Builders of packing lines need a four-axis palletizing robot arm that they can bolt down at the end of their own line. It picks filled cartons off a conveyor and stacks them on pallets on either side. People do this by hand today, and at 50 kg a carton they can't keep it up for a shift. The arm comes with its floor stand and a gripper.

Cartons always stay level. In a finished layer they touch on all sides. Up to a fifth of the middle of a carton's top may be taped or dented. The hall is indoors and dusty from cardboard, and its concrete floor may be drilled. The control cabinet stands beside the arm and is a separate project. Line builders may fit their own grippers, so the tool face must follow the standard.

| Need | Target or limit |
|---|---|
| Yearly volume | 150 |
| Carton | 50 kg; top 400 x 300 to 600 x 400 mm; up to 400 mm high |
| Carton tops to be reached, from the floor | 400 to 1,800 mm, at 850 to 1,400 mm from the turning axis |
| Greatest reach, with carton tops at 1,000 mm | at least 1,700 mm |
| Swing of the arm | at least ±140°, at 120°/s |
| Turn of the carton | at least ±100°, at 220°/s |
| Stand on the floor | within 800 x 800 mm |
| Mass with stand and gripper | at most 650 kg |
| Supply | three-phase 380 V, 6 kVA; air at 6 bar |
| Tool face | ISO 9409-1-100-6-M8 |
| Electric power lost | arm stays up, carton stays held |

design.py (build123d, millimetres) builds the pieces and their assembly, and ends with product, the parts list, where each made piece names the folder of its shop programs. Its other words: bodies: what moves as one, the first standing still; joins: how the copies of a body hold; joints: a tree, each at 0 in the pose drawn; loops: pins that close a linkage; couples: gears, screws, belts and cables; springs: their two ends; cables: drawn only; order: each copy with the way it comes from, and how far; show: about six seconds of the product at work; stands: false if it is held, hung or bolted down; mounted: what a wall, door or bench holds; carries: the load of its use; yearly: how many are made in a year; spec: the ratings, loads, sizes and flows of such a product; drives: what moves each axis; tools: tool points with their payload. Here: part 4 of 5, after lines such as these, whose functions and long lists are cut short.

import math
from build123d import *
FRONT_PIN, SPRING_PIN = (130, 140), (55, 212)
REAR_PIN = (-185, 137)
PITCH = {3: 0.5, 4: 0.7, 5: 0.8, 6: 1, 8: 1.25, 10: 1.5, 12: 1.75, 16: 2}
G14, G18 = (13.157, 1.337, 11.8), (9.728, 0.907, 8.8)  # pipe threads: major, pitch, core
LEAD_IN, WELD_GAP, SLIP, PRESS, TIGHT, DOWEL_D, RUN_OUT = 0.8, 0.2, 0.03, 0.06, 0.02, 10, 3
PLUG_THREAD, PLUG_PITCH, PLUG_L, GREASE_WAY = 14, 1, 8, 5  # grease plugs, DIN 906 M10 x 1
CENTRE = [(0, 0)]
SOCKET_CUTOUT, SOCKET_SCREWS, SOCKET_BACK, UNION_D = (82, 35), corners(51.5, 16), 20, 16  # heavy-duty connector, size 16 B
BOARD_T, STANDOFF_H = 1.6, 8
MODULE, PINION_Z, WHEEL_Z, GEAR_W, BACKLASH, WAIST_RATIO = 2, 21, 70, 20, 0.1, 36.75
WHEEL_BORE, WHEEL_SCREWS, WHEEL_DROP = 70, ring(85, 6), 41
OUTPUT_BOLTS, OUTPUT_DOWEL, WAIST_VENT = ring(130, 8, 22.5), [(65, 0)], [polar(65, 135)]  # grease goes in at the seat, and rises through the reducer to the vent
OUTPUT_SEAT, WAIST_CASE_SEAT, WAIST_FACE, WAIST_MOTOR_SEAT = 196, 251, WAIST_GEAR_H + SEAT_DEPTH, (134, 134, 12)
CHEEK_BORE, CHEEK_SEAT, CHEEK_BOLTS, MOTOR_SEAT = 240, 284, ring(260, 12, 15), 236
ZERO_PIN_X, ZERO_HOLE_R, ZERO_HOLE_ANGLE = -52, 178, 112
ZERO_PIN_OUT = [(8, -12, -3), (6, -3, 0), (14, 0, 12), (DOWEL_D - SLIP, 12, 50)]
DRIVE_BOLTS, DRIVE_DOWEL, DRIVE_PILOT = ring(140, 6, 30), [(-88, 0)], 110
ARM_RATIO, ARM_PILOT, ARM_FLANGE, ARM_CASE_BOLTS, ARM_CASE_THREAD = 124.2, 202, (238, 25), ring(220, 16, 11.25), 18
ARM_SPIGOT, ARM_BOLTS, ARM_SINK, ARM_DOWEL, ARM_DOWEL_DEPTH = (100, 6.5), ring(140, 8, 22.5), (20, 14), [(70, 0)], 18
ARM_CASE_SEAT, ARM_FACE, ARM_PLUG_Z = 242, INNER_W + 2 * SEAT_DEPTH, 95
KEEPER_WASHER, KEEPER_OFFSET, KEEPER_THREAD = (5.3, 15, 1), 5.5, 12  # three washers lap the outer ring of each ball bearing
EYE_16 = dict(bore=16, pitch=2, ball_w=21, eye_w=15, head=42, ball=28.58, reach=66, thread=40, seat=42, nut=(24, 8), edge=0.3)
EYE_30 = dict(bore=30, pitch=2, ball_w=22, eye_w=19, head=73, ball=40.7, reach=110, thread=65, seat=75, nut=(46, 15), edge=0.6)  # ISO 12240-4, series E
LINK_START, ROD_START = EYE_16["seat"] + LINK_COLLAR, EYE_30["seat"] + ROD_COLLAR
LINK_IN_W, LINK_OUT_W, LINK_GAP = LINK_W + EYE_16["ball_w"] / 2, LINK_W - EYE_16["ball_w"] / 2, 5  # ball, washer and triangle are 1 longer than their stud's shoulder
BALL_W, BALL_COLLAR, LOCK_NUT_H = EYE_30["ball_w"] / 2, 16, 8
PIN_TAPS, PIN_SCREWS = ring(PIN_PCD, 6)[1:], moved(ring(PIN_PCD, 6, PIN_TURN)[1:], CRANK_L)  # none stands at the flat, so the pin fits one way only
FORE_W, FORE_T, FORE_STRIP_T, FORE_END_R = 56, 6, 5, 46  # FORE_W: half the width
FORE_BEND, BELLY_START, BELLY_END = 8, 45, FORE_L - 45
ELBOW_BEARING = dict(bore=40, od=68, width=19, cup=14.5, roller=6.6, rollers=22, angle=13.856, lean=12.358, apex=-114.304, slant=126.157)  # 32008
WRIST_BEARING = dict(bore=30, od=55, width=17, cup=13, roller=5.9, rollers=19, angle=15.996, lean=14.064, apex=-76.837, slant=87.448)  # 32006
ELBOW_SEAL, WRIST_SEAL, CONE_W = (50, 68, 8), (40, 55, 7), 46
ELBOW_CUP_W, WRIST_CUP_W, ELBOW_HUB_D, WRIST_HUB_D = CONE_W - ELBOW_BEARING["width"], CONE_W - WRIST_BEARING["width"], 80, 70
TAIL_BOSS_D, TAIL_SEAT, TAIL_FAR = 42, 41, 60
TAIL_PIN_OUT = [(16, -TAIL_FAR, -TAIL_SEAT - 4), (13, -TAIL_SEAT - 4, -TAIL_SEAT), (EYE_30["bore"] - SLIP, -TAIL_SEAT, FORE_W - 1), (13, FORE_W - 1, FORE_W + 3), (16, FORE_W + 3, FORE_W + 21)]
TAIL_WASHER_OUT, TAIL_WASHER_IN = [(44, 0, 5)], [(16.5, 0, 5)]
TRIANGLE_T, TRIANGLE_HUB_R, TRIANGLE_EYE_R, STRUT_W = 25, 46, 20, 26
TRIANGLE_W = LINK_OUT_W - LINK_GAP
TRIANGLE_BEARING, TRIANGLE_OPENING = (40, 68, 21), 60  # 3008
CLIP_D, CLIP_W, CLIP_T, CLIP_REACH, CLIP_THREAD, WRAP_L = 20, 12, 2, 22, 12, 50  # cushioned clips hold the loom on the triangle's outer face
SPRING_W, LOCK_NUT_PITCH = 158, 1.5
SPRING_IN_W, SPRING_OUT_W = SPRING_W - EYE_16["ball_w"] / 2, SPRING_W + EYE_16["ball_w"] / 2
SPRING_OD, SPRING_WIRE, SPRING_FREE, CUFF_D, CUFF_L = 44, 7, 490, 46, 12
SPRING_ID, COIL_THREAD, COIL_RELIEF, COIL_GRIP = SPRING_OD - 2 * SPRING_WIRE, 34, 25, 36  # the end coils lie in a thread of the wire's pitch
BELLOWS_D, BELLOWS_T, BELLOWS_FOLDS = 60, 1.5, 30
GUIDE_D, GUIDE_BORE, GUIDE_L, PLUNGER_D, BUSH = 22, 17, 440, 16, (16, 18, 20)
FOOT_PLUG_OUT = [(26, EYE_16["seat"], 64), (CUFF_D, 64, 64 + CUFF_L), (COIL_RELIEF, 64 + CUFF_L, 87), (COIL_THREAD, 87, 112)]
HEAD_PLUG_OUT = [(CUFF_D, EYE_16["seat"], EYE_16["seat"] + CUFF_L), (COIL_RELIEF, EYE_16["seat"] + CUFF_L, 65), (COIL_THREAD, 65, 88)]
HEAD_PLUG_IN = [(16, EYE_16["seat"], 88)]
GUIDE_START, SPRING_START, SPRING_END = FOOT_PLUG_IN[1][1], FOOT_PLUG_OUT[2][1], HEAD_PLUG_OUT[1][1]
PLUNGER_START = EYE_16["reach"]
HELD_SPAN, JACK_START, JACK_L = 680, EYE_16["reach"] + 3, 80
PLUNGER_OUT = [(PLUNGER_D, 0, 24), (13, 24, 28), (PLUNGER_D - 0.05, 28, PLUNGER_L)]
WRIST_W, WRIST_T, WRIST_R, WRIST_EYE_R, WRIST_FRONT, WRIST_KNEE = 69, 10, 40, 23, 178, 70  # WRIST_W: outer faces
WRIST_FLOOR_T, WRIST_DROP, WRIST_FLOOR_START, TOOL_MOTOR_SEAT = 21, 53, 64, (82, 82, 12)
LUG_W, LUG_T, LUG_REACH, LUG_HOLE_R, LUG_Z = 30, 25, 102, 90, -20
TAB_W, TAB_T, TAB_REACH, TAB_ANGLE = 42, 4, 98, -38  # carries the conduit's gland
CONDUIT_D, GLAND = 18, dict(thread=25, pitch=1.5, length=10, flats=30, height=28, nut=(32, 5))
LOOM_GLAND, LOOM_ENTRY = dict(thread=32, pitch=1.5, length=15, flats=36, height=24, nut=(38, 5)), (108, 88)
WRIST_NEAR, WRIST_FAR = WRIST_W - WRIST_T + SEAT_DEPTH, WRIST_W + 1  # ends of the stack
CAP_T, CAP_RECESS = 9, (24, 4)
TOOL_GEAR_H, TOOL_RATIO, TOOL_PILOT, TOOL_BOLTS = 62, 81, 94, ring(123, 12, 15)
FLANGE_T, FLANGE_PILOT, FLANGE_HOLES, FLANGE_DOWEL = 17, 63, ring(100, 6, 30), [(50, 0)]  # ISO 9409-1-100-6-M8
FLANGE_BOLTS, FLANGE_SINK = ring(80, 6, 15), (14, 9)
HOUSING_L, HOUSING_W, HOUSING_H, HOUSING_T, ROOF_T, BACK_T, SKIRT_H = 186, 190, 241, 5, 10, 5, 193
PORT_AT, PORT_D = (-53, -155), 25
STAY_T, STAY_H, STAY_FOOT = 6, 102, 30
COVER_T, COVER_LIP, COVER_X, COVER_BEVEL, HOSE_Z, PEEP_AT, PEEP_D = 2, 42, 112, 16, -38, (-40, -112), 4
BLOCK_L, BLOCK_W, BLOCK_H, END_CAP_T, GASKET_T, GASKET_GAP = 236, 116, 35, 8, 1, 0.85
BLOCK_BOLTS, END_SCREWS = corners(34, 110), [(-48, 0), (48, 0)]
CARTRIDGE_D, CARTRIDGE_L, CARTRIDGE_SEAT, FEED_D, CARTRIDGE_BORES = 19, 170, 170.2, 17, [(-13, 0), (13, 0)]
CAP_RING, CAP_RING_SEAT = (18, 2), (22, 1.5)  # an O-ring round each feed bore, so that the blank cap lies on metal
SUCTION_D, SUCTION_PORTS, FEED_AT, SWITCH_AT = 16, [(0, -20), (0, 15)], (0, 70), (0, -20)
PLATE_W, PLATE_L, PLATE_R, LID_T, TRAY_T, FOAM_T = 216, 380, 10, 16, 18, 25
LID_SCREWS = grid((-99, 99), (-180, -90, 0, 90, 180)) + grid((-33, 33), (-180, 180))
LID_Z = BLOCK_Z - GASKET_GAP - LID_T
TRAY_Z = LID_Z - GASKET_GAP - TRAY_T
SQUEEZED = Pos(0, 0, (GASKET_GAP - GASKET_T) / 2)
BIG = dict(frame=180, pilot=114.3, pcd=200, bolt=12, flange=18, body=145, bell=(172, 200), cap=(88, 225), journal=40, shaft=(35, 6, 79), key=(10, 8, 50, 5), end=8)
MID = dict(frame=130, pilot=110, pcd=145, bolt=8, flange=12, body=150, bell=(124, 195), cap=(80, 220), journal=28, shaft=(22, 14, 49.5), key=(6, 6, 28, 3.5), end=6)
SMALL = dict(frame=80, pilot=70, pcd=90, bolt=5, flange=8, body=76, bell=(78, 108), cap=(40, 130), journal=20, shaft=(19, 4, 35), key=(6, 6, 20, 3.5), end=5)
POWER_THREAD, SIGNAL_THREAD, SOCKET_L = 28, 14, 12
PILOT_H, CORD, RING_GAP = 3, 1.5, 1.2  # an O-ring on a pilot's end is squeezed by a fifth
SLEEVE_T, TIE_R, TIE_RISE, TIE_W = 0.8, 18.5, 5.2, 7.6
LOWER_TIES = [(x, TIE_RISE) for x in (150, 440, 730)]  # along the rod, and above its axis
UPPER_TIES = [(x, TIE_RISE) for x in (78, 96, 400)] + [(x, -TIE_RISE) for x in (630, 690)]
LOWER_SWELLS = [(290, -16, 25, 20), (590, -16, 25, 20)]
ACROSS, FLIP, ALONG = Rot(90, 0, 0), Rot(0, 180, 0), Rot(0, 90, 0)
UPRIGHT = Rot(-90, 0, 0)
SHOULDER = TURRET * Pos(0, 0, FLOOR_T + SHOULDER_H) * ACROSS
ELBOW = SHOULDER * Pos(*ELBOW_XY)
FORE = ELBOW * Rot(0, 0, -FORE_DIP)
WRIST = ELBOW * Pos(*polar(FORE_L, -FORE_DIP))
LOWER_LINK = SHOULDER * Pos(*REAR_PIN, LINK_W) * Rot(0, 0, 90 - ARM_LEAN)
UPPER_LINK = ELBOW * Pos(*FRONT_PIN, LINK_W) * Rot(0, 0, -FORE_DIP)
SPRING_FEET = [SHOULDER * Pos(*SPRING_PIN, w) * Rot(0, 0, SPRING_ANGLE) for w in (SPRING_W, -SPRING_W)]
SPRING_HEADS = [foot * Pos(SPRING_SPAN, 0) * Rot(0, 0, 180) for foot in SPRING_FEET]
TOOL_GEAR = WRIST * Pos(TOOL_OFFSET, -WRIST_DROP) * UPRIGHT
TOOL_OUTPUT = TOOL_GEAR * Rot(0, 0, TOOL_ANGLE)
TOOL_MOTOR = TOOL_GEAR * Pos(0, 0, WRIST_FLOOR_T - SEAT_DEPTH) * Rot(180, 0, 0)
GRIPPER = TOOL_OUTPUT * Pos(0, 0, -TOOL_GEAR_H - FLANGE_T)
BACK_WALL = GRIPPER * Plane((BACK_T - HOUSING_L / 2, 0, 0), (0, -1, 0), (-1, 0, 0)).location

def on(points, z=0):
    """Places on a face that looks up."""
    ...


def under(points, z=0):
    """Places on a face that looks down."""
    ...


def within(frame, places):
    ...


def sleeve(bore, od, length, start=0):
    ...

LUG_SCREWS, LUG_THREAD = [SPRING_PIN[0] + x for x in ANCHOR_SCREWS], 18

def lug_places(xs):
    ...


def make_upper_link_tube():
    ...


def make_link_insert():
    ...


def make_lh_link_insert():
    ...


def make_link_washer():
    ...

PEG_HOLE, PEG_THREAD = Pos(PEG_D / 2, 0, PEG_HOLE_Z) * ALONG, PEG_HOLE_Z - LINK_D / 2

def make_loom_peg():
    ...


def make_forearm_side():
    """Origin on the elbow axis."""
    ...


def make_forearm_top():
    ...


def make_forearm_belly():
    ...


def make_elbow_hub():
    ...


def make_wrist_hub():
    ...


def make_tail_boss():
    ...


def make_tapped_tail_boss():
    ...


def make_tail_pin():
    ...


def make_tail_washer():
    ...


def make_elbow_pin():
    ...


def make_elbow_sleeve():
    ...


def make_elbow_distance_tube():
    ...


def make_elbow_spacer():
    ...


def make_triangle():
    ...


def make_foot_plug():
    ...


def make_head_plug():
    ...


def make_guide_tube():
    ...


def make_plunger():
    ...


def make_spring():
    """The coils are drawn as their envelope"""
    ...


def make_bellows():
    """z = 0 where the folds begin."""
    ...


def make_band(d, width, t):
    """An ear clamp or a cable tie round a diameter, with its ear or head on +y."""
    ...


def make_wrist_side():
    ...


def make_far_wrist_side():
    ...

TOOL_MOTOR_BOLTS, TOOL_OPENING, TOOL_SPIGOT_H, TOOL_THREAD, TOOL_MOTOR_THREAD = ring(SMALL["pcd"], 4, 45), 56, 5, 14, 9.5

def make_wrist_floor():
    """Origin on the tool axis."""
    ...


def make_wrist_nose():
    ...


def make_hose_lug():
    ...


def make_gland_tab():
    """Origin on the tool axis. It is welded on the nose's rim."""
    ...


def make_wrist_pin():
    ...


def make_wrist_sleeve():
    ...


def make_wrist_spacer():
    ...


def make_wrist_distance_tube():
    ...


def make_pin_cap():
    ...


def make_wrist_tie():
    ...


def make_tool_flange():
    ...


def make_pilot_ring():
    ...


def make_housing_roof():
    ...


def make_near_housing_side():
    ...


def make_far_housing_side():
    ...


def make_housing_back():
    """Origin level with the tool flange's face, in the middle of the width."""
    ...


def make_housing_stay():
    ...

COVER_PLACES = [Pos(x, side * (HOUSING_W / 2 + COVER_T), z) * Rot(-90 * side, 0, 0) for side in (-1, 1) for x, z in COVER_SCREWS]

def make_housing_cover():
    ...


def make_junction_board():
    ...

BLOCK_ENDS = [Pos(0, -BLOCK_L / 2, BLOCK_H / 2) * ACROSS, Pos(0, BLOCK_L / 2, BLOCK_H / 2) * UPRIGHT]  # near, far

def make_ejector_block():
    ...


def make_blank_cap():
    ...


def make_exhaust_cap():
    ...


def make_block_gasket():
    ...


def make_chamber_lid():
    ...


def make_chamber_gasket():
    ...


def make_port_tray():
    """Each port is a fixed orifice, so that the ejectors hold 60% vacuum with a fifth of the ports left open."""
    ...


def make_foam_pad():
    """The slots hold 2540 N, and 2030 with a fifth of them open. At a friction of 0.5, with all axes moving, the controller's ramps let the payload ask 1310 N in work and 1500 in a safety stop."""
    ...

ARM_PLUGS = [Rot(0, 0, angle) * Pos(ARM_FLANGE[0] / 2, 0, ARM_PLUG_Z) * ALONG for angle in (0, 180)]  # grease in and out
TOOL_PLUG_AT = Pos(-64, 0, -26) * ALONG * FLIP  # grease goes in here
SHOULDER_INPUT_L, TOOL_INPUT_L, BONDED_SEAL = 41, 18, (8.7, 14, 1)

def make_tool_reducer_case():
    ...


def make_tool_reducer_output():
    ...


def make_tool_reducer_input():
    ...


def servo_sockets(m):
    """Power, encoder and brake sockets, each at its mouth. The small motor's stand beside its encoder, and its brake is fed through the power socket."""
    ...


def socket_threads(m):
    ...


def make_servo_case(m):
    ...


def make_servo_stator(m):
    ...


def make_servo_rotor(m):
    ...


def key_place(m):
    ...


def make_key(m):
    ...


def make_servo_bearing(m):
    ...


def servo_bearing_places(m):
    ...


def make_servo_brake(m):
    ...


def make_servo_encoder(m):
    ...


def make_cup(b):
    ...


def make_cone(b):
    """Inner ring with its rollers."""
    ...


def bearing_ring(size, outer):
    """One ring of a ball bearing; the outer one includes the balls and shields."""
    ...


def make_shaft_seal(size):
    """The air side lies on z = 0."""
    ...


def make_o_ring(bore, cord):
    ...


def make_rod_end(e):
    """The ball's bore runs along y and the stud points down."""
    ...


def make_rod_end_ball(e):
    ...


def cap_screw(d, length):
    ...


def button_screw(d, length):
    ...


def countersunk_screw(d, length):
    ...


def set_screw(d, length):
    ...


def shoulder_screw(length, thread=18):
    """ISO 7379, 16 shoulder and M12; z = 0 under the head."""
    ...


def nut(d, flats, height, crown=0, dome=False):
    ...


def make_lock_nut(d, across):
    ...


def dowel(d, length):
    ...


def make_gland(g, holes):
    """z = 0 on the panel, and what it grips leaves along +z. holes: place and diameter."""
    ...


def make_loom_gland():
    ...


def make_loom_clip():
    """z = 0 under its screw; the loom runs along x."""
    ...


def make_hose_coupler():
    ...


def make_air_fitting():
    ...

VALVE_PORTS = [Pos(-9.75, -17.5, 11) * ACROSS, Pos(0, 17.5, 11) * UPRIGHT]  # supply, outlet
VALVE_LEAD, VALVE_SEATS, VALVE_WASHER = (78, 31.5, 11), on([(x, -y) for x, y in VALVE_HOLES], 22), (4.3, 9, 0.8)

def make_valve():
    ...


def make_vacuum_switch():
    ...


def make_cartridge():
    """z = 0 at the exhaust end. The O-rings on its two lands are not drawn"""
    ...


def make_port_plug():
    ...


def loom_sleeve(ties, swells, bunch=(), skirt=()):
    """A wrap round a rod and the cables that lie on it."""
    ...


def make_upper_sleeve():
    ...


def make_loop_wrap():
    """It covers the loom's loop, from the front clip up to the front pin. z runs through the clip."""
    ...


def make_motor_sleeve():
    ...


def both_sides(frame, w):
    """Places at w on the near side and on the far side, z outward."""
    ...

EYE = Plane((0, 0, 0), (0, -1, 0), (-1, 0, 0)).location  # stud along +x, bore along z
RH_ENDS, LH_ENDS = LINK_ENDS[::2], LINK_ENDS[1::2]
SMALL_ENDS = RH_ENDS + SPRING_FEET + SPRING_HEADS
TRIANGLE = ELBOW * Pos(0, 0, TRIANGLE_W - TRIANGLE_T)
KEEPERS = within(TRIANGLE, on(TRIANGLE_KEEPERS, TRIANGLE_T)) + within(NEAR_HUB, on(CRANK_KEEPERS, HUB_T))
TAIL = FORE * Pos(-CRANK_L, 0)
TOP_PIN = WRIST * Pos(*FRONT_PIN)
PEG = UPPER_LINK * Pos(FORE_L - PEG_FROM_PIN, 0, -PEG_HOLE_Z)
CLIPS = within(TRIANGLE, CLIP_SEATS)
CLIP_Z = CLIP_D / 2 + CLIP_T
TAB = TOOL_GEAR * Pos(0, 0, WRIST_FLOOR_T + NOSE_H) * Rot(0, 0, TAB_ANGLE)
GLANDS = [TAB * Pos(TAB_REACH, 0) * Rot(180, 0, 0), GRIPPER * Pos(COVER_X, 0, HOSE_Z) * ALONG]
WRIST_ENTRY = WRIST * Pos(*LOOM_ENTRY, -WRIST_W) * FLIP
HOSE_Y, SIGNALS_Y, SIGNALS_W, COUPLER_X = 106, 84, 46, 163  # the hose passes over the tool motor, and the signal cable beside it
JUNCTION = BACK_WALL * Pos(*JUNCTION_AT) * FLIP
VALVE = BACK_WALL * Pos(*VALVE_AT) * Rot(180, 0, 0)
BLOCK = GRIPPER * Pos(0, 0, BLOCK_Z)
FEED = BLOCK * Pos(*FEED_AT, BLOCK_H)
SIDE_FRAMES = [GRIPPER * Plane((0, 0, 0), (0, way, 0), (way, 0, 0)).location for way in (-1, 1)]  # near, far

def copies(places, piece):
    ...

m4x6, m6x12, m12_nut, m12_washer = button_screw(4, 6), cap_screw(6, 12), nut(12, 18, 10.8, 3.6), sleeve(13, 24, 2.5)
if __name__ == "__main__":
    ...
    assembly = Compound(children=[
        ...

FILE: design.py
        UPPER_LINK * Pos(LINK_START, 0) * ALONG * make_upper_link_tube(),  # Upper link tube-1
        *copies([end * Pos(EYE_16["seat"], 0) * ALONG for end in RH_ENDS], make_link_insert()),  # Link insert
        *copies([end * EYE for end in SMALL_ENDS], make_rod_end(EYE_16)),  # Rod end
        *copies([end * EYE for end in SMALL_ENDS], make_rod_end_ball(EYE_16)),  # Rod end ball
        *copies([end * Pos(EYE_16["seat"] + TIGHT, 0) * ALONG * FLIP for end in SMALL_ENDS], nut(16, *EYE_16["nut"])),  # Jam nut
        *copies([end * Pos(EYE_16["seat"], 0) * ALONG for end in LH_ENDS], make_lh_link_insert()),  # LH link insert
        *copies([end * EYE for end in LH_ENDS], make_rod_end(EYE_16)),  # LH rod end
        *copies([end * EYE for end in LH_ENDS], make_rod_end_ball(EYE_16)),  # LH rod end ball
        *copies([end * Pos(EYE_16["seat"] + TIGHT, 0) * ALONG * FLIP for end in LH_ENDS], nut(16, *EYE_16["nut"])),  # LH jam nut
        PEG * make_loom_peg(),  # Loom peg-1
        PEG * Pos(0, 0, PEG_THREAD - 8) * FLIP * set_screw(6, 8),  # Peg screw-1
        LOWER_LINK * ALONG * loom_sleeve(LOWER_TIES, LOWER_SWELLS),  # Lower sleeve-1
        UPPER_LINK * ALONG * make_upper_sleeve(),  # Upper sleeve-1
        SHOULDER * make_motor_sleeve(),  # Motor sleeve-1
        *copies([link * Pos(*tie) * ALONG for link, ties in ((LOWER_LINK, LOWER_TIES), (UPPER_LINK, UPPER_TIES)) for tie in ties], make_band(2 * TIE_R, TIE_W, 1.6)),  # Cable tie
        *copies([FORE * Pos(0, 0, w) for w in (FORE_W - FORE_T, -FORE_W)], make_forearm_side()),  # Forearm side
        FORE * make_forearm_top(),  # Forearm top-1
        FORE * Pos((BELLY_START + BELLY_END) / 2, -FORE_END_R) * UPRIGHT * make_forearm_belly(),  # Forearm belly-1
        ELBOW * make_elbow_hub(),  # Elbow hub-1
        WRIST * make_wrist_hub(),  # Wrist hub-1
        TAIL * make_tail_boss(),  # Tail boss-1
        TAIL * FLIP * make_tapped_tail_boss(),  # Tapped tail boss-1
        TAIL * make_tail_pin(),  # Tail pin-1
        TAIL * Pos(0, 0, FORE_W) * make_tail_washer(),  # Tail washer-1
        TAIL * Pos(0, 0, FORE_W + TAIL_WASHER_OUT[0][2]) * nut(16, 24, 12.8, 7.8, dome=True),  # Tail nut-1
        *copies(both_sides(ELBOW, ELBOW_CUP_W), make_cup(ELBOW_BEARING)),  # Elbow bearing cup
        *copies(both_sides(ELBOW, ELBOW_CUP_W), make_cone(ELBOW_BEARING)),  # Elbow bearing cone
        ELBOW * make_elbow_distance_tube(),  # Elbow distance tube-1
        *copies([place * FLIP for place in both_sides(ELBOW, FORE_W)], make_shaft_seal(ELBOW_SEAL)),  # Elbow seal
        ELBOW * make_elbow_sleeve(),  # Elbow sleeve-1
        ELBOW * make_elbow_pin(),  # Elbow pin-1
        ELBOW * make_elbow_spacer(),  # Elbow spacer-1
        ELBOW * Pos(0, 0, TRIANGLE_W - TRIANGLE_BEARING[2]) * FLIP * make_lock_nut(35, 52),  # Elbow lock nut-1
        TRIANGLE * make_triangle(),  # Triangle-1
        ELBOW * Pos(0, 0, TRIANGLE_W - TRIANGLE_BEARING[2]) * bearing_ring(TRIANGLE_BEARING, True),  # Triangle bearing outer ring-1
        ELBOW * Pos(0, 0, TRIANGLE_W - TRIANGLE_BEARING[2]) * bearing_ring(TRIANGLE_BEARING, False),  # Triangle bearing inner ring-1
        *copies(KEEPERS, sleeve(*KEEPER_WASHER)),  # Keeper washer
        *copies([keeper * Pos(0, 0, KEEPER_WASHER[2]) for keeper in KEEPERS], button_screw(5, 10)),  # Keeper screw
        *copies(CLIPS, make_loom_clip()),  # Loom clip
        *copies([clip * Pos(0, 0, CLIP_T) for clip in CLIPS], button_screw(5, 12)),  # Clip screw
        CLIPS[0] * Pos(-WRAP_L / 2, CLIP_REACH, CLIP_Z) * ALONG * sleeve(CLIP_D - 2 * SLEEVE_T, CLIP_D, WRAP_L),  # Elbow wrap-1
        CLIPS[1] * Pos(0, CLIP_REACH, CLIP_Z) * ALONG * make_loop_wrap(),  # Loop wrap-1
        *copies(within(ELBOW, on([REAR_PIN, FRONT_PIN], LINK_IN_W)), shoulder_screw(50)),  # Triangle stud
        *copies(within(TRIANGLE, on([REAR_PIN, FRONT_PIN], TRIANGLE_T)) + [TOP_PIN * Pos(0, 0, -WRIST_W) * FLIP], make_link_washer()),  # Link washer
        *copies(PIN_ENDS := [TRIANGLE * Pos(*REAR_PIN) * FLIP, TRIANGLE * Pos(*FRONT_PIN) * FLIP, TOP_PIN * Pos(0, 0, LINK_OUT_W) * FLIP, *both_sides(ELBOW, SPRING_OUT_W)], m12_washer),  # Pin washer
        *copies([end * Pos(0, 0, 2.5) for end in PIN_ENDS], m12_nut),  # Pin nut
        *copies([foot * ALONG for foot in SPRING_FEET], make_foot_plug()),  # Foot plug
        *copies([head * ALONG for head in SPRING_HEADS], make_head_plug()),  # Head plug
        *copies([foot * Pos(GUIDE_START, 0) * ALONG for foot in SPRING_FEET], make_guide_tube()),  # Guide tube
        *copies([foot * Pos(GUIDE_START + GUIDE_L - BUSH[2], 0) * ALONG for foot in SPRING_FEET], sleeve(*BUSH)),  # Guide bush
        *copies([head * Pos(PLUNGER_START, 0) * ALONG for head in SPRING_HEADS], make_plunger()),  # Plunger
        *copies([foot * Pos(JACK_START, 0) * ALONG * FLIP for foot in SPRING_FEET], set_screw(16, JACK_L)),  # Jack screw
        *copies([foot * Pos(SPRING_START, 0) * ALONG for foot in SPRING_FEET], make_spring()),  # Balancer spring
        *copies([foot * Pos(SPRING_START, 0) * ALONG for foot in SPRING_FEET], make_bellows()),  # Bellows
        *copies([end * Pos(x - CUFF_L / 2, 0) * ALONG * FLIP * Rot(0, 0, turn) for ends, x, turn in ((SPRING_FEET, SPRING_START, 180), (SPRING_HEADS, SPRING_END, 0)) for end in ends], make_band(CUFF_D + 2 * BELLOWS_T, 9, 0.8)),  # Bellows clamp
        WRIST * Pos(0, 0, WRIST_W - WRIST_T) * make_wrist_side(),  # Wrist side-1
        WRIST * Pos(0, 0, -WRIST_W) * make_far_wrist_side(),  # Far wrist side-1
        TOOL_GEAR * make_wrist_floor(),  # Wrist floor-1
        TOOL_GEAR * Pos(0, 0, WRIST_FLOOR_T) * make_wrist_nose(),  # Wrist nose-1
        TOOL_GEAR * Pos(0, 0, WRIST_DROP + LUG_Z) * make_hose_lug(),  # Hose lug-1
        TAB * make_gland_tab(),  # Gland tab-1
        *copies(GLANDS, make_gland(GLAND, [((0, 0), CONDUIT_D)])),  # Conduit gland
        *copies([gland * FLIP * Pos(0, 0, t) for gland, t in zip(GLANDS, (TAB_T, COVER_T))], nut(GLAND["thread"], *GLAND["nut"])),  # Gland nut
        WRIST_ENTRY * make_loom_gland(),  # Loom gland-1
        WRIST_ENTRY * FLIP * Pos(0, 0, WRIST_T) * nut(LOOM_GLAND["thread"], *LOOM_GLAND["nut"]),  # Loom gland nut-1
        WRIST * Pos(COUPLER_X, HOSE_Y) * ALONG * make_hose_coupler(),  # Hose coupler-1
        *copies(both_sides(WRIST, WRIST_CUP_W), make_cup(WRIST_BEARING)),  # Wrist bearing cup
        *copies(both_sides(WRIST, WRIST_CUP_W), make_cone(WRIST_BEARING)),  # Wrist bearing cone
        WRIST * make_wrist_distance_tube(),  # Wrist distance tube-1
        *copies([place * FLIP for place in both_sides(WRIST, FORE_W)], make_shaft_seal(WRIST_SEAL)),  # Wrist seal
        WRIST * make_wrist_sleeve(),  # Wrist sleeve-1
        WRIST * make_wrist_spacer(),  # Wrist spacer-1
        WRIST * make_wrist_pin(),  # Wrist pin-1
        *copies(PIN_CAPS := [WRIST * Pos(0, 0, WRIST_W), WRIST * FLIP * Pos(0, 0, WRIST_FAR)], make_pin_cap()),  # Pin cap
        *copies([cap * Pos(0, 0, CAP_T - CAP_RECESS[1]) for cap in PIN_CAPS], button_screw(10, 20)),  # Cap screw
        TOP_PIN * make_wrist_tie(),  # Wrist tie-1
        TOP_PIN * Pos(0, 0, WRIST_W) * shoulder_screw(160, 24),  # Top pin-1
        TOOL_GEAR * make_tool_reducer_case(),  # Tool reducer case-1
        TOOL_OUTPUT * make_tool_reducer_output(),  # Tool reducer output-1
        TOOL_MOTOR * make_tool_reducer_input(),  # Tool reducer input-1
        *copies([TOOL_GEAR * Pos(0, 0, z) for z in (-46, -18)], sleeve(76, 100, 12)),  # Tool main bearing
        *copies(within(TOOL_GEAR, under(TOOL_BOLTS, -10)), cap_screw(5, 20)),  # Tool case screw
        TOOL_GEAR * Pos(0, 0, TOOL_SPIGOT_H + RING_GAP / 2) * make_o_ring(90, CORD),  # Tool O-ring-1
        TOOL_MOTOR * Pos(0, 0, PILOT_H + RING_GAP / 2) * make_o_ring(66, CORD),  # Tool motor O-ring-1
        TOOL_MOTOR * make_servo_case(SMALL),  # Tool servo case-1
        TOOL_MOTOR * make_servo_stator(SMALL),  # Tool servo stator-1
        TOOL_MOTOR * make_servo_rotor(SMALL),  # Tool servo rotor-1
        *copies(within(TOOL_MOTOR, servo_bearing_places(SMALL)), make_servo_bearing(SMALL)),  # Tool servo bearing
        TOOL_MOTOR * make_servo_brake(SMALL),  # Tool servo brake-1
        TOOL_MOTOR * make_servo_encoder(SMALL),  # Tool servo encoder-1
        TOOL_MOTOR * key_place(SMALL) * make_key(SMALL),  # Tool key-1
        TOOL_MOTOR * Pos(0, 0, SMALL["shaft"][2] + TOOL_INPUT_L) * cap_screw(5, 30),  # Tool gear screw-1
        *copies(within(TOOL_MOTOR, under(TOOL_MOTOR_BOLTS, -SMALL["flange"])), cap_screw(5, 16)),  # Tool motor screw
        GRIPPER * make_tool_flange(),  # Tool flange-1
        *copies(within(GRIPPER, under(FLANGE_BOLTS, FLANGE_SINK[1])), cap_screw(8, 20)),  # Flange screw
        GRIPPER * make_pilot_ring(),  # Pilot ring-1
        GRIPPER * Pos(*FLANGE_DOWEL[0], -ROOF_T) * dowel(8, 20),  # Tool dowel-1
        GRIPPER * Pos(0, 0, -ROOF_T) * make_housing_roof(),  # Housing roof-1
        SIDE_FRAMES[0] * make_near_housing_side(),  # Near housing side-1
        SIDE_FRAMES[1] * make_far_housing_side(),  # Far housing side-1
        BACK_WALL * make_housing_back(),  # Housing back-1
        *copies([side * Pos(HOUSING_W / 2, HOUSING_T - HOUSING_H, -STAY_T / 2) for side in SIDE_FRAMES], make_housing_stay()),  # Housing stay
        *copies(within(GRIPPER, under(FLANGE_HOLES, -ROOF_T)), cap_screw(8, 25)),  # Housing screw
        GRIPPER * make_housing_cover(),  # Housing cover-1
        *copies(within(GRIPPER, COVER_PLACES), m4x6),  # Cover screw
        GRIPPER * Pos(PORT_AT[0], -HOUSING_W / 2, PORT_AT[1]) * ACROSS * make_port_plug(),  # Port plug-1
        VALVE * make_valve(),  # Air valve-1
        *copies(within(VALVE, VALVE_SEATS), sleeve(*VALVE_WASHER)),  # Valve washer
        *copies(within(VALVE * Pos(0, 0, VALVE_WASHER[2]), VALVE_SEATS), cap_screw(4, 28)),  # Valve screw
        *copies(within(VALVE, VALVE_PORTS) + [FEED], make_air_fitting()),  # Air fitting
        JUNCTION * Pos(0, 0, STANDOFF_H) * make_junction_board(),  # Junction board-1
        BLOCK * make_ejector_block(),  # Ejector block-1
        *copies(within(BLOCK * BLOCK_ENDS[0], under(CARTRIDGE_BORES)), make_cartridge()),  # Ejector cartridge
        BLOCK * Pos(*SWITCH_AT, BLOCK_H) * make_vacuum_switch(),  # Vacuum switch-1
        BLOCK * BLOCK_ENDS[0] * make_exhaust_cap(),  # Exhaust cap-1
        *copies(within(BLOCK * BLOCK_ENDS[1], on(CARTRIDGE_BORES, -CAP_RING_SEAT[1] / 2)), make_o_ring(*CAP_RING)),  # Cap O-ring
        BLOCK * BLOCK_ENDS[1] * make_blank_cap(),  # Blank cap-1
        *copies([BLOCK * end * place for end in BLOCK_ENDS for place in on(END_SCREWS, END_CAP_T)], cap_screw(5, 20)),  # End screw
        BLOCK * Pos(0, 0, -GASKET_GAP) * SQUEEZED * make_block_gasket(),  # Block gasket-1
        *copies(within(GRIPPER, on(BLOCK_BOLTS, HOUSING_T - HOUSING_H)), cap_screw(8, 50)),  # Block bolt
        GRIPPER * Pos(0, 0, LID_Z) * make_chamber_lid(),  # Chamber lid-1
        GRIPPER * Pos(0, 0, LID_Z - GASKET_GAP) * SQUEEZED * make_chamber_gasket(),  # Chamber gasket-1
        GRIPPER * Pos(0, 0, TRAY_Z) * make_port_tray(),  # Port tray-1
        *copies(within(GRIPPER, on(LID_SCREWS, LID_Z + LID_T)), countersunk_screw(5, 25)),  # Lid screw
        GRIPPER * Pos(0, 0, TRAY_Z - FOAM_T) * make_foam_pad(),  # Foam pad-1
    ])


# ================================================================ product: pieces
def made(material, finish, *names, **more):
    return {name: {"folder": name.lower().replace(" ", "_"), "material": material, "finish": finish, **more} for name in names}


def standard(size, *names, finish="blackened steel"):
    return {name: {"bought": size, "finish": finish} for name in names}


def unit(title, *parts):
    """The parts of one bought article: (name, material, finish, grams, threads)."""
    return {name: {"bought": title, "material": material, "finish": finish, "grams": grams, **({"threads": threads} if threads else {})}
            for name, material, finish, grams, *threads in parts}


def spot(frame, x=0, y=0, z=0):
    return [round(v, 3) for v in (frame * Pos(x, y, z)).position]


def way(frame, x=0, y=0, z=0):
    return [round(v, 6) for v in ((frame * Pos(x, y, z)).position - frame.position).normalized()]


def thread(male, d, place, length, pitch=None):
    """It runs from the place down its z axis."""
    return {"male": male, "d": d, "pitch": pitch or PITCH[d], "from": spot(place), "to": spot(place, z=-length)}


def coil_thread(d, z0, z1):
    return thread(True, d, Pos(0, 0, z1), z1 - z0, SPRING_WIRE)


def servo(prefix, m, title, grams, finish="black paint"):
    sockets = [thread(True, d, place, 10, 1) for place, d in zip(servo_sockets(m), socket_threads(m))]
    parts = [("case", "aluminium", finish, *sockets), ("stator", "steel", "copper"), ("rotor", "steel", "steel", thread(False, m["end"], Pos(0, 0, m["shaft"][2]), 2.8 * m["end"])),
             ("bearing", "bearing steel", "steel"), ("encoder", "plastic", "black plastic"), ("brake", "steel", "steel")]
    return unit(title, *[(f"{prefix} servo {name}", material, finish, weight, *threads) for (name, material, finish, *threads), weight in zip(parts, grams)])


def rod_end(name, e, title, grams):
    stud = thread(True, e["bore"], Pos(0, 0, e["thread"] - e["reach"]), e["thread"], e["pitch"])
    return unit(title, (name, "zinc steel", "zinc steel", grams[0], stud), (f"{name} ball", "bearing steel", "chrome", grams[1]))


S235, S355, C45, ALLOY, SHEET, ALUMINIUM = "mild steel S235", "structural steel S355", "steel C45", "alloy steel 42CrMo4", "steel DC01", "aluminium 6061-T6"
WHITE, GREY, DARK, GOLD, BLACK, ZINC = "#d9dddc paint", "#c6cacf paint", "#2c2f38 paint", "#8c7a36 zinc steel", "blackened steel", "zinc steel"
ZERO_PIN_THREAD = thread(True, 8, Pos(0, 0, ZERO_PIN_OUT[0][2]), ZERO_PIN_OUT[0][2] - ZERO_PIN_OUT[0][1])
PLUNGER_THREAD = thread(True, 16, Pos(0, 0, PLUNGER_OUT[0][2]), PLUNGER_OUT[0][2])

PIECES = {
    **made(S235, GREY, "Pedestal front", "Pedestal rear", "Pedestal top", "Pedestal foot"),
    **made(SHEET, GREY, "Door"),
    **made(S235, DARK, "Base tube", "Base foot", "Base rim", "Clamp bar", "Connector plate", "Battery cover"),
    **made(S355, DARK, "Deck", "Reducer seat", "Stop post"),
    **made(S235, WHITE, "Zero post", "Cable guard", "Loom peg"),
    **made(ALLOY, "steel", "Pinion", "Waist wheel", "Elbow pin", "Wrist pin", "Crank pin"),
    **made(ALLOY, BLACK, "Tail pin", threads=[thread(True, 16, Pos(0, 0, TAIL_PIN_OUT[0][2]), TAIL_PIN_OUT[0][2] - TAIL_PIN_OUT[0][1])]),
    **made(S355, WHITE, "Tapped tail boss", threads=[thread(False, 16, Pos(0, 0, TAIL_FAR), TAIL_FAR - TAIL_SEAT)]),
    **made(C45, "steel", "Cable tube", "Elbow sleeve", "Elbow spacer", "Elbow distance tube", "Wrist sleeve", "Wrist spacer", "Wrist distance tube"),
    **made(C45, BLACK, "End washer", "Spring anchor", "Pin cap"),
    **made(C45, ZINC, "Tube collar", "Link washer", "Pilot ring", "Wrist tie"),
    **made(C45, GOLD, "Tail washer", "Tool flange"),
    **made(C45, BLACK, "Zero pin", threads=[ZERO_PIN_THREAD]),
    **made(C45, "steel", "Plunger", threads=[PLUNGER_THREAD]),
    **made(C45, BLACK, "Head plug", threads=[thread(False, 16, Pos(0, 0, HEAD_PLUG_IN[0][2]), HEAD_PLUG_IN[0][2] - HEAD_PLUG_IN[0][1]), coil_thread(*HEAD_PLUG_OUT[-1])]),
    **made(S355, BLACK, "Foot plug", threads=[coil_thread(*FOOT_PLUG_OUT[-1])]), **made(S355, BLACK, "Guide tube"),
    **made(SHEET, "black paint", "Zero flag"),
    **made(S355, WHITE, "Near cheek", threads=[thread(False, 8, *lug_places([ZERO_PIN_X]), LUG_THREAD)]),
    **made(S355, WHITE, "Turret floor", "Far cheek", "Front wall", "Rear wall", "Turret rib", "Link boss", "Stop dog", "Arm stop post", "Crank stop post",
           "Arm back", "Back doubler", "Arm cap", "Arm drum", "Near hub plate", "Far hub plate", "Arm zero boss", "Fork plate", "Far fork plate", "Fork gusset", "Elbow boss",
           "Crank", "Crank hub", "Crank peg", "Zero boss", "Drive tube", "Drive insert", "Lower link tube", "Upper link tube", "Link insert",
           "Forearm side", "Forearm belly", "Elbow hub", "Wrist hub", "Tail boss", "Triangle", "Wrist side", "Far wrist side", "Wrist floor", "Wrist nose", "Hose lug", "Gland tab"),
    **made(S235, WHITE, "Arm channel", "Forearm top", "Housing roof", "Near housing side", "Far housing side", "Housing back", "Housing stay"),
    **made(SHEET, WHITE, "Housing cover", "Entry plate"),
    **made(ALUMINIUM, "aluminium", "Motor adapter", "Ejector block", "Chamber lid", "Port tray"),
    **made(ALUMINIUM, "#b5161b anodised aluminium", "Exhaust cap", "Blank cap"),
    **made("rubber NBR", "black rubber", "Block gasket", "Chamber gasket"),
    **made("foam", "black foam", "Foam pad"),
    **made("FR4", "green", "Battery board", "Junction board"),

    **made(S355, WHITE, "LH drive insert", "LH link insert"),

    **unit("hollow cycloidal reducer, 36.75:1, 1176 N m, 2940 N m peak, with centre gear and main bearings for 3920 N m, 7840 at peak",
           ("Waist reducer case", "steel", GOLD, 7800),
           ("Waist reducer output", "steel", GOLD, 8500, *[thread(False, 12, place, 24) for place in on(OUTPUT_BOLTS, WAIST_FACE)]),
           ("Waist reducer input", "steel", "steel", 1200, *[thread(False, 6, place, 12) for place in under(WHEEL_SCREWS, GEAR_W - WHEEL_DROP)]),
           ("Waist main bearing", "bearing steel", "steel", 1000)),
    **unit("cycloidal reducer, 129:1, 1568 N m, 3920 N m peak, with main bearings and input gear",
           ("Crank reducer case", "steel", GOLD, 9800), ("Crank reducer output", "steel", GOLD, 13700),
           ("Crank reducer input", "steel", "steel", 700), ("Crank main bearing", "bearing steel", "steel", 1100)),
    **unit("sealed cycloidal reducer, 124.2:1 at the case, 1600 N m, 4000 N m peak, with main bearings and input gear",
           ("Arm reducer case", "steel", GOLD, 7200, *[thread(False, 10, place, PLUG_THREAD, PLUG_PITCH) for place in ARM_PLUGS]),
           ("Arm reducer output", "steel", GOLD, 12400, *[thread(False, 12, place, 26) for place in on(ARM_BOLTS, ARM_FACE)]),
           ("Arm reducer input", "steel", "steel", 700), ("Arm main bearing", "bearing steel", "steel", 900)),
    **unit("cycloidal reducer, 81:1, 245 N m, 612 N m peak, with main bearings and input gear",
           ("Tool reducer case", "steel", GOLD, 1450, thread(False, 10, TOOL_PLUG_AT, PLUG_THREAD, PLUG_PITCH)),
           ("Tool reducer output", "steel", GOLD, 1800, *[thread(False, 8, place, 14.5) for place in under(FLANGE_BOLTS, -TOOL_GEAR_H)]),
           ("Tool reducer input", "steel", "steel", 110), ("Tool main bearing", "bearing steel", "steel", 220)),
    **servo("Waist", MID, "AC servo motor, 130 frame, 380 V, 2 kW, 9.55 N m, 28.6 N m peak, 2000 rpm, 3000 at most, with shaft seal, 24 V brake of 16 N m, 23-bit encoder and thermal protector", (3000, 4200, 2600, 150, 120, 1300)),
    **servo("Shoulder", BIG, "AC servo motor, 180 frame, 380 V, 2.9 kW, 18.6 N m, 46.5 N m peak, 1500 rpm, 3000 at most, with 24 V brake of 35 N m, 23-bit encoder and thermal protector", (6000, 6800, 4200, 450, 200, 2900)),
    **servo("Tool", SMALL, "AC servo motor, 80 frame, 380 V, 750 W, 2.39 N m, 7.16 N m peak, 3000 rpm, with shaft seal, 24 V brake of 3.2 N m, 23-bit encoder and thermal protector", (850, 720, 570, 25, 25, 380), "aluminium"),
    **unit("parallel key DIN6885 A 6 x 6 x 28, steel C45", ("Waist key", "steel", "steel", 7.6)),
    **unit("parallel key DIN6885 A 10 x 8 x 50, steel C45", ("Shoulder key", "steel", "steel", 30)),
    **unit("parallel key DIN6885 A 6 x 6 x 20, steel C45", ("Tool key", "steel", "steel", 5.3)),
    **unit("deep groove ball bearing 61920-2RS C4, 100 x 140 x 20, 41 kN", ("Crank bearing outer ring", "bearing steel", "steel", 540), ("Crank bearing inner ring", "bearing steel", "steel", 290)),
    **unit("double-row angular contact ball bearing 3008-2RS C3, 40 x 68 x 21", ("Triangle bearing outer ring", "bearing steel", "steel", 160), ("Triangle bearing inner ring", "bearing steel", "steel", 100)),
    **unit("taper roller bearing 32008, 40 x 68 x 19", ("Elbow bearing cup", "bearing steel", "steel", 89), ("Elbow bearing cone", "bearing steel", "steel", 181)),
    **unit("taper roller bearing 32006, 30 x 55 x 17", ("Wrist bearing cup", "bearing steel", "steel", 58), ("Wrist bearing cone", "bearing steel", "steel", 112)),
    **unit("rotary shaft seal 50 x 72 x 8, type AS, nbr", ("Drive seal", "rubber NBR", "black rubber", 37)),
    **unit("rotary shaft seal 50 x 68 x 8, type AS, nbr", ("Elbow seal", "rubber NBR", "black rubber", 30)),
    **unit("rotary shaft seal 40 x 55 x 7, type AS, nbr", ("Wrist seal", "rubber NBR", "black rubber", 18)),
    **rod_end("Rod end", EYE_16, "rod end M16, male, right-hand, bore 16, 23.2 kN", (131.8, 53.2)),
    **rod_end("Large rod end", EYE_30, "rod end M30 x 2, ISO 12240-4 series E, male, right-hand, bore 30, maintenance-free, 138 kN", (810, 80)),
    **rod_end("LH rod end", EYE_16, "rod end M16, male, left-hand, bore 16, 23.2 kN", (131.8, 53.2)),
    **rod_end("Large LH rod end", EYE_30, "rod end M30 x 2, ISO 12240-4 series E, male, left-hand, bore 30, maintenance-free, 138 kN", (810, 80)),
    **unit("shoulder screw 16 x 25, M12, ISO 7379, 12.9", ("Anchor stud", "steel", BLACK, 87, thread(True, 12, Pos(0, 0, -29), 14))),
    **unit("shoulder screw 16 x 50, M12, ISO 7379, 12.9", ("Triangle stud", "steel", BLACK, 126, thread(True, 12, Pos(0, 0, -54), 14))),
    **unit("shoulder screw 16 x 160, M12 x 24 long, 12.9", ("Top pin", "steel", BLACK, 305, thread(True, 12, Pos(0, 0, -164), 20))),
    **unit("self-locking bearing nut M35 x 1.5, 52 across", ("Elbow lock nut", "steel", BLACK, 68, thread(False, 35, Pos(0, 0, LOCK_NUT_H), LOCK_NUT_H, LOCK_NUT_PITCH))),
    **unit("self-locking bearing nut M30 x 1.5, 45 across", ("Crank nut", "steel", BLACK, 52, thread(False, EYE_30["bore"], Pos(0, 0, LOCK_NUT_H), LOCK_NUT_H, LOCK_NUT_PITCH))),
    **unit("thin hexagon nut M30 x 2, ISO 8675, 46 across flats, 15 thick", ("Large jam nut", "zinc steel", ZINC, 125, thread(False, EYE_30["bore"], Pos(0, 0, EYE_30["nut"][1]), EYE_30["nut"][1], EYE_30["pitch"]))),
    **unit("thin hexagon nut M30 x 2, left-hand, ISO 8675, 46 across flats, 15 thick", ("Large LH jam nut", "zinc steel", ZINC, 125, thread(False, EYE_30["bore"], Pos(0, 0, EYE_30["nut"][1]), EYE_30["nut"][1], EYE_30["pitch"]))),
    **unit("thin hexagon nut M16, left-hand, 24 across flats, 8 thick", ("LH jam nut", "zinc steel", ZINC, 18, thread(False, EYE_16["bore"], Pos(0, 0, EYE_16["nut"][1]), EYE_16["nut"][1]))),
    **unit("wrapped composite bush 16 x 18 x 20", ("Guide bush", "steel", "bronze", 8)),
    **unit(f"tension spring, wire {SPRING_WIRE}, outside {SPRING_OD}, free length {SPRING_FREE}, 70 coils, 63 working, 7.7 N/mm, for screw-in plugs",
           ("Balancer spring", "spring steel", BLACK, 2460, thread(False, COIL_THREAD, *under(CENTRE), COIL_GRIP, SPRING_WIRE))),
    **unit("rubber bellows with breather, 46 cuffs, 60 outside, 400 to 850 long", ("Bellows", "rubber CR", "black rubber", 200)),
    **unit("ear clamp 47 to 50, 9 wide, stainless", ("Bellows clamp", "stainless steel", "steel", 12)),
    **unit("polyurethane buffer block 46 x 26 x 18", ("Arm buffer", "polyurethane", "#cdbd92 plastic", 23)),
    **unit("polyurethane buffer block 88 x 23 x 16", ("Crank buffer", "polyurethane", "#cdbd92 plastic", 36)),
    **unit("polyurethane buffer bush 32 x 56 x 20, 95 Shore A", ("Stop bush", "polyurethane", "#cdbd92 plastic", 40)),
    **unit("fabric cable wrap with hook-and-loop seam, cut to 600", ("Lower sleeve", "fabric", "#8e9099 fabric", 60)),
    **unit("fabric cable wrap with hook-and-loop seam, cut to 770", ("Upper sleeve", "fabric", "#a3a5ae fabric", 82)),
    **unit("fabric cable wrap with hook-and-loop seam, cut to 320", ("Motor sleeve", "fabric", "#7e828e fabric", 40)),
    **unit("fabric cable wrap with hook-and-loop seam, cut to 50", ("Elbow wrap", "fabric", "#7e828e fabric", 3)),
    **unit("fabric cable wrap with hook-and-loop seam, cut to 190", ("Loop wrap", "fabric", "#7e828e fabric", 11)),
    **unit("cushioned P-clip for a loom of 20, 12 wide, M5", ("Loom clip", "zinc steel", ZINC, 9)),
    **unit("conduit gland M25 x 1.5 with strain relief, for 18", ("Conduit gland", "PA6", "white plastic", 16, thread(True, GLAND["thread"], Pos(), GLAND["length"], GLAND["pitch"]))),
    **unit("gland lock nut M25 x 1.5, hexagon 32, 5 thick", ("Gland nut", "PA6", "white plastic", 2.5, thread(False, GLAND["thread"], Pos(0, 0, GLAND["nut"][1]), GLAND["nut"][1], GLAND["pitch"]))),
    **unit("split cable gland M32 x 1.5 with strain relief, long thread, with an insert for four lines", ("Loom gland", "PA6", "grey plastic", 32, thread(True, LOOM_GLAND["thread"], Pos(), LOOM_GLAND["length"], LOOM_GLAND["pitch"]))),
    **unit("gland lock nut M32 x 1.5, hexagon 38, 5 thick", ("Loom gland nut", "PA6", "grey plastic", 2.6, thread(False, LOOM_GLAND["thread"], Pos(0, 0, LOOM_GLAND["nut"][1]), LOOM_GLAND["nut"][1], LOOM_GLAND["pitch"]))),
    **unit("push-in straight coupler, 8 mm tube, 10 bar", ("Hose coupler", "PBT", "#1d3fb0 plastic", 5)),
    **unit("nylon bundling strap, 7.6 wide, closed on 37", ("Cable tie", "nylon", "black plastic", 2.3)),
    **unit("round spacer M6 x 14, bore 6.4, outside 12, steel", ("Bar spacer", "steel", BLACK, 9)),
    **unit("male-female hexagon standoff M3 x 8 + 3, 5.5 across flats, brass", ("Standoff", "brass", "brass", 1.6, thread(True, 3, Pos(), 3), thread(False, 3, Pos(0, 0, STANDOFF_H), 6))),
    **unit("heavy-duty panel connector, size 16 B, keyed, modular, 12 poles of 690 V 40 A, 12 of 250 V 10 A, and earth", ("Power connector", "aluminium", "grey paint", 260)),
    **unit("heavy-duty panel connector, size 16 B, keyed, 40 poles and earth, 250 V 10 A", ("Signal connector", "aluminium", "grey paint", 240)),
    **unit("angled motor plug, keyed, 4 poles, 500 V 46 A", ("Power plug", "aluminium", "black paint", 160, thread(False, POWER_THREAD, Pos(), 9, 1))),
    **unit("short angled motor plug, keyed, 4 poles, 500 V 25 A", ("Waist plug", "aluminium", "black paint", 110, thread(False, POWER_THREAD, Pos(), 9, 1))),
    **unit("small angled motor plug, screened, keyed, 6 poles, 500 V 8 A", ("Tool plug", "zinc", "nickel", 35, thread(False, SIGNAL_THREAD, Pos(), 9, 1))),
    **unit("screened circular plug, keyed, 500 V 8 A", ("Signal plug", "zinc", "nickel", 28, thread(False, SIGNAL_THREAD, Pos(), 9, 1))),
    **unit("push-in bulkhead union M16 x 1, 8 mm tube, 10 bar", ("Air union", "brass", "nickel", 40, thread(True, UNION_D, Pos(), 26, 1))),
    **unit("thin panel nut M16x1, hexagon 20, 5 thick, brass", ("Union nut", "brass", "nickel", 6, thread(False, UNION_D, Pos(0, 0, 5), 5, 1))),
    **unit("push-in pneumatic fitting G1/4, 8 mm tube, straight, 10 bar", ("Air fitting", "brass", "nickel", 20, thread(True, G14[0], Pos(), 7, G14[1]))),
    **unit("pneumatic solenoid valve 3/2, G1/4, 24 V DC, open at rest", ("Air valve", "aluminium", "aluminium", 182, *[thread(False, G14[0], port, 10, G14[1]) for port in VALVE_PORTS])),
    **unit("vacuum switch G1/8, 0 to -1 bar, 24 V DC, PNP", ("Vacuum switch", "plastic", "grey plastic", 45, thread(True, G18[0], Pos(), 7, G18[1]))),
    **unit("three-stage vacuum ejector cartridge, 19 across, 6 bar, with O-rings", ("Ejector cartridge", "PA6", "blue plastic", 30)),
    **unit("split cable clamp with strain relief, flanged, with an insert for ten lines", ("Cable clamp", "PA6", "black plastic", 85)),
    **unit("split cable grip block with strain relief, with an insert for ten lines", ("Loom grip", "PA6", "black plastic", 95)),
    **unit("bare ring terminal 6 mm2, M6", ("Earth lug", "copper, tinned", "tin", 2.1)),
    **unit("spring lock washer M6, DIN 127 B, 6.1 x 11.8 x 1.6", ("Earth lock washer", "zinc steel", ZINC, 0.9)),
    **unit("rubber grommet for a 40 mm hole, 40 x 32, 2 mm panel", ("Entry grommet", "rubber", "black rubber", 7)),
    **unit("taper screw plug DIN906 M10x1, steel, hexagon socket 5", ("Grease plug", "steel", BLACK, 3.9, thread(True, 10, Pos(), PLUG_L, PLUG_PITCH))),  # the taper is drawn parallel
    **unit("bonded seal M8, 8.7 x 14 x 1, nitrile, 400 bar", ("Gear screw seal", "zinc steel", ZINC, 0.55)),  # ring and lip are drawn as one
    **unit("large or penny washer ISO7093 M5, 15 x 1, zinc steel", ("Keeper washer", "zinc steel", ZINC, 1.2)),
    **unit("hole plug 25 mm, flat head 30, panel 3 to 5", ("Port plug", "nylon", "black plastic", 2.5)),

    **standard("ISO4762 M3x6", "Board screw", finish=ZINC),
    **standard("ISO4762 M4x10", "Connector screw"), **standard("ISO4762 M4x12", "Crank buffer screw"), **standard("ISO4762 M4x28", "Valve screw"),
    **standard("ISO4762 M5x12", "Zero post screw"), **standard("ISO4762 M5x16", "Tool motor screw"),
    **standard("ISO4762 M5x20", "Tool case screw", "Collar screw", "End screw", finish=ZINC), **standard("ISO4762 M5x30", "Tool gear screw"), **standard("ISO4762 M5x70", "Grip screw"),
    **standard("ISO4762 M6x10", "Earth screw", "Entry screw"), **standard("ISO4762 M6x12", "Guard screw"), **standard("ISO4762 M6x16", "Pinion screw", "Plate screw"),
    **standard("ISO4762 M6x25", "Buffer screw"), **standard("ISO4762 M6x30", "Wheel screw"),
    **standard("ISO4762 M8x20", "Flange screw", "Waist motor screw"), **standard("ISO4762 M8x25", "Housing screw"),
    **standard("ISO4762 M8x50", "Block bolt", finish=ZINC), **standard("ISO4762 M8x45", "Anchor screw"), **standard("ISO4762 M8x55", "Shoulder gear screw"),
    **standard("ISO4762 M10x30", "Deck screw"), **standard("ISO4762 M10x40", "Arm case bolt"), **standard("ISO4762 M10x80", "Waist case bolt", finish=GOLD),
    **standard("ISO4762 M12x40", "Turret bolt", "Shoulder motor screw"), **standard("ISO4762 M12x85", "Adapter bolt", finish=ZINC),
    **standard("ISO4762 M16x40", "Base bolt"), **standard("ISO4762 M16x110", "Crank bolt"), **standard("ISO4762 M12x35", "Arm bolt", "Crank pin screw"),
    **standard("ISO7380 M4x6", "Door screw", "Cover screw", finish=ZINC), **standard("ISO7380 M4x8", "Flag screw", "Battery cover screw", finish=ZINC), **standard("ISO7380 M5x10", "Keeper screw", finish=ZINC),
    **standard("ISO7380 M6x30", "Bar screw"), **standard("ISO7380 M10x20", "Cap screw", finish=ZINC), **standard("ISO10642 M5x25", "Lid screw", finish=ZINC),
    **standard("ISO7380 M5x12", "Clip screw", finish=ZINC), **standard("ISO7380 M5x8", "Blanking screw", finish=WHITE),
    **standard("ISO4026 M6x8", "Peg screw"), **standard("ISO4026 M16x80", "Jack screw"),
    **standard("ISO7040 M12", "Pin nut", finish=ZINC), **standard("DIN1587 M16", "Tail nut"),
    **standard("ISO4035 M16", "Jam nut", finish=ZINC),
    **standard("ISO7089 M12", "Pin washer", finish=ZINC), **standard("ISO7089 M4", "Valve washer", finish=ZINC),
    **standard("ISO2338 10x30", "Base dowel", "Turret dowel", "Crank dowel", "Arm dowel", finish="steel"), **standard("ISO2338 8x20", "Tool dowel", finish="steel"),
    **standard("ORING 195x2.5", "Waist O-ring", finish="black rubber"), **standard("ORING 207.2x3", "Crank O-ring", finish="black rubber"),
    **standard("ORING 96x2.5", "Arm O-ring", finish="black rubber"), **standard("ORING 50x5", "Tube O-ring", finish="black rubber"),
    **standard("ORING 106x1.5", "Waist motor O-ring", finish="black rubber"), **standard("ORING 90x1.5", "Tool O-ring", finish="black rubber"),
    **standard("ORING 66x1.5", "Tool motor O-ring", finish="black rubber"), **standard("ORING 18x2", "Cap O-ring", finish="black rubber"),
}


# ================================================================ product: bodies and joins
def one(*names):
    return [f"{name}-1" for name in names]


def some(name, *numbers):
    return [f"{name}-{k}" for k in numbers]


def many(name, last, first=1):
    """last is a count, or the list of places."""
    return some(name, *range(first, 1 + (last if isinstance(last, int) else len(last))))


def pairs(*names):
    return [copy for name in names for copy in many(name, 2)]


def nth(k, *names):
    return [f"{name}-{k}" for name in names]


def servo_fixed(prefix, k=1):
    return nth(k, *[f"{prefix} servo {part}" for part in ("case", "stator", "encoder", "brake") if f"{prefix} servo {part}" in PIECES]) + some(f"{prefix} servo bearing", 2 * k - 1, 2 * k)


def shoulder_rotor(k, gear):
    return nth(k, "Shoulder servo rotor", "Shoulder key", "Gear screw seal", "Shoulder gear screw") + one(gear)


def balancer_foot(k):
    return nth(k, "Foot plug", "Jack screw", "Guide tube", "Guide bush", "Balancer spring", "Bellows", "Bellows clamp") + nth(2 + k, "Rod end", "Jam nut")


def balancer_head(k):
    return nth(k, "Head plug", "Plunger") + some("Bellows clamp", 2 + k) + nth(4 + k, "Rod end", "Jam nut")


RH_LINK_END, LH_LINK_END = ("Link insert", "Rod end", "Jam nut"), ("LH link insert", "LH rod end", "LH jam nut")
RH_DRIVE_END, LH_DRIVE_END = ("Drive insert", "Large rod end", "Large jam nut"), ("LH drive insert", "Large LH rod end", "Large LH jam nut")
BODIES = {
    "base": one("Pedestal foot"),
    "waist wheel": one("Waist reducer input", "Waist wheel") + many("Wheel screw", WHEEL_SCREWS),
    "waist rotor": one("Waist servo rotor", "Waist key", "Pinion", "End washer", "Pinion screw"),
    "turret": one("Waist reducer output", "Turret floor", "Near cheek", "Far cheek", "Front wall", "Rear wall", "Link boss", "Turret dowel", "Cable tube", "Tube collar", "Tube O-ring", "Cable clamp", "Stop dog", "Zero pin",
                  "Crank reducer case", "Crank O-ring", "Motor adapter", "Motor sleeve", "Cable guard", "Entry plate", "Entry grommet", "Arm reducer output", "Arm O-ring", "Arm dowel", "Arm stop post", "Crank stop post")
    + many("Stop bush", 3) + pairs("Arm buffer", "Blanking screw", "Guard screw", "Entry screw", "Spring anchor", "Crank main bearing")
    + [copy for name in ("Turret rib", "Collar screw", "Buffer screw", "Anchor screw") for copy in many(name, 4)]
    + many("Turret bolt", OUTPUT_BOLTS) + many("Anchor stud", 3) + many("Adapter bolt", CHEEK_BOLTS) + many("Arm bolt", ARM_BOLTS) + servo_fixed("Shoulder", 1) + servo_fixed("Shoulder", 2)
    + many("Shoulder motor screw", 8) + some("Drive seal", 2, 3) + some("Grease plug", 3, 4, 5) + pairs("Power plug") + many("Signal plug", 6, 3) + some("Rod end ball", 1, 3, 4),
    "crank rotor": shoulder_rotor(1, "Crank reducer input"),
    "arm rotor": shoulder_rotor(2, "Arm reducer input"),
    "lower arm": one("Arm channel", "Arm back", "Back doubler", "Arm cap", "Arm drum", "Near hub plate", "Far hub plate", "Elbow boss", "Arm reducer case", "Zero flag", "Crank buffer",
                     "Crank bearing outer ring", "Elbow pin", "Elbow spacer", "Elbow lock nut", "Triangle bearing inner ring", "Arm zero boss", "Fork plate", "Far fork plate", "Elbow sleeve", "Elbow distance tube")
    + pairs("Fork gusset", "Flag screw", "Crank buffer screw", "Elbow bearing cone", "Arm main bearing") + some("Grease plug", 6, 7) + some("Blanking screw", 3, 4)
    + many("Arm case bolt", ARM_CASE_BOLTS) + many("Keeper washer", 6, 4) + many("Keeper screw", 6, 4) + some("Rod end ball", 5, 6) + some("Pin washer", 4, 5) + some("Pin nut", 4, 5),
    "crank": one("Crank reducer output", "Crank", "Crank hub", "Crank pin", "Crank peg", "Zero boss", "Crank dowel", "Crank nut", "Crank bearing inner ring", "Large rod end ball")
    + many("Crank bolt", DRIVE_BOLTS) + many("Crank pin screw", PIN_SCREWS) + some("Stop bush", 4),
    "drive rod": one("Drive tube", *RH_DRIVE_END, *LH_DRIVE_END),
    "forearm": one("Forearm top", "Forearm belly", "Elbow hub", "Wrist hub", "Tail boss", "Tapped tail boss", "Tail pin", "Tail washer", "Tail nut", "Large LH rod end ball")
    + pairs("Forearm side", "Elbow bearing cup", "Elbow seal", "Wrist bearing cup", "Wrist seal"),
    "triangle": one("Triangle", "Triangle bearing outer ring") + many("Keeper washer", 3) + many("Keeper screw", 3) + one("LH rod end ball") + some("Rod end ball", 2)
    + pairs("Triangle stud", "Link washer", "Pin washer", "Pin nut", "Loom clip", "Clip screw") + one("Elbow wrap", "Loop wrap"),
    "lower link": one("Lower link tube", "Lower sleeve", *RH_LINK_END, *LH_LINK_END) + many("Cable tie", LOWER_TIES),
    "upper link": one("Upper link tube", "Upper sleeve", "Loom peg", "Peg screw") + nth(2, *RH_LINK_END, *LH_LINK_END)
    + many("Cable tie", LOWER_TIES + UPPER_TIES, len(LOWER_TIES) + 1),
    "near balancer foot": balancer_foot(1), "near balancer head": balancer_head(1),
    "far balancer foot": balancer_foot(2), "far balancer head": balancer_head(2),
    "wrist": one("Wrist floor", "Wrist nose", "Hose lug", "Wrist pin", "Wrist tie", "Top pin", "Tool reducer case", "Tool O-ring", "Tool motor O-ring", "Wrist side", "Far wrist side",
                 "Wrist sleeve", "Wrist spacer", "Wrist distance tube", "Gland tab", "Conduit gland", "Gland nut", "Loom gland", "Loom gland nut", "Hose coupler") + servo_fixed("Tool") + some("Grease plug", 8, 9)
    + pairs("Wrist bearing cone", "Pin cap", "Cap screw", "Tool main bearing", "Tool plug") + many("Tool case screw", TOOL_BOLTS) + many("Tool motor screw", 4)
    + nth(3, "Link washer", "Pin washer", "Pin nut") + some("LH rod end ball", 2),
    "tool rotor": one("Tool servo rotor", "Tool key", "Tool reducer input", "Tool gear screw"),
    "gripper": one("Tool reducer output", "Tool flange", "Pilot ring", "Tool dowel", "Housing roof", "Near housing side", "Far housing side", "Housing back", "Housing cover",
                   "Port plug", "Air valve", "Junction board", "Ejector block", "Vacuum switch", "Exhaust cap", "Blank cap", "Block gasket", "Chamber lid", "Chamber gasket",
                   "Port tray", "Foam pad") + nth(2, "Conduit gland", "Gland nut")
    + pairs("Housing stay", "Cap O-ring", "Valve washer", "Valve screw", "Ejector cartridge") + many("Flange screw", FLANGE_BOLTS) + many("Housing screw", FLANGE_HOLES) + many("Cover screw", COVER_PLACES)
    + many("Air fitting", 3) + many("End screw", 4) + many("Block bolt", BLOCK_BOLTS) + many("Lid screw", LID_SCREWS) + many("Standoff", 8, 5) + many("Board screw", 8, 5),
}


def joined(kind, firsts, seconds):
    return [[a, b, kind] for a in firsts for b in seconds]


def matched(kind, firsts, seconds):
    return [[a, b, kind] for a, b in zip(firsts, seconds)]


# All welds are MAG fillets, but for the TIG seams round the rod inserts and the guide tubes. The deck's seam round the reducer seat is grease-tight.
# Screws of the drives and of the crank pin are of class 12.9. All screws but those of covers are set with thread-locker,
# and pipe threads, grease plugs and the crank's bolts and face with sealant; neither is listed
JOINS = [
    *joined("weld", one("Pedestal front"), one("Pedestal rear")), *joined("weld", one("Pedestal front", "Pedestal rear"), one("Pedestal top", "Pedestal foot")),
    *joined("weld", one("Base tube"), one("Base foot", "Base rim")), *joined("weld", one("Deck"), one("Reducer seat", "Stop post")),
    *joined("weld", one("Turret floor"), one("Near cheek", "Far cheek", "Front wall", "Rear wall", "Stop dog") + many("Turret rib", 4)),
    *joined("weld", one("Near cheek", "Far cheek"), one("Front wall", "Rear wall")),
    *joined("weld", one("Near cheek"), some("Turret rib", 1, 2) + one("Crank stop post")), *joined("weld", one("Far cheek"), some("Turret rib", 3, 4) + one("Link boss", "Arm stop post")),
    *joined("weld", one("Arm channel"), one("Arm back", "Arm cap", "Arm drum", "Near hub plate", "Far hub plate", "Fork plate", "Far fork plate")), *joined("weld", one("Far hub plate"), one("Arm zero boss")),
    *joined("weld", one("Arm drum"), one("Arm back", "Near hub plate", "Far hub plate")), *joined("weld", one("Arm cap"), one("Arm back") + pairs("Fork gusset")),
    *matched("weld", pairs("Fork gusset"), one("Fork plate", "Far fork plate")), *joined("weld", one("Elbow boss"), one("Fork plate")), *joined("weld", one("Arm back"), one("Back doubler")),
    *joined("weld", one("Crank"), one("Crank peg", "Zero boss")), *joined("press", one("Crank"), one("Crank hub", "Crank dowel")),
    *joined("weld", one("Drive tube"), one("Drive insert", "LH drive insert")),
    *joined("weld", one("Lower link tube"), one("Link insert", "LH link insert")), *joined("weld", one("Upper link tube"), nth(2, "Link insert", "LH link insert")),
    *joined("weld", pairs("Forearm side"), one("Forearm top", "Forearm belly", "Elbow hub", "Wrist hub")), *matched("weld", pairs("Forearm side"), one("Tail boss", "Tapped tail boss")),
    *matched("weld", pairs("Foot plug"), pairs("Guide tube")),
    *joined("weld", one("Wrist side", "Far wrist side"), one("Wrist floor", "Wrist nose")), *joined("weld", one("Wrist nose"), one("Wrist floor", "Hose lug", "Gland tab")),
    *joined("weld", one("Near housing side", "Far housing side"), one("Housing roof", "Housing back")), *joined("weld", one("Housing roof"), one("Housing back")),
    *matched("weld", one("Near housing side", "Far housing side"), pairs("Housing stay")),
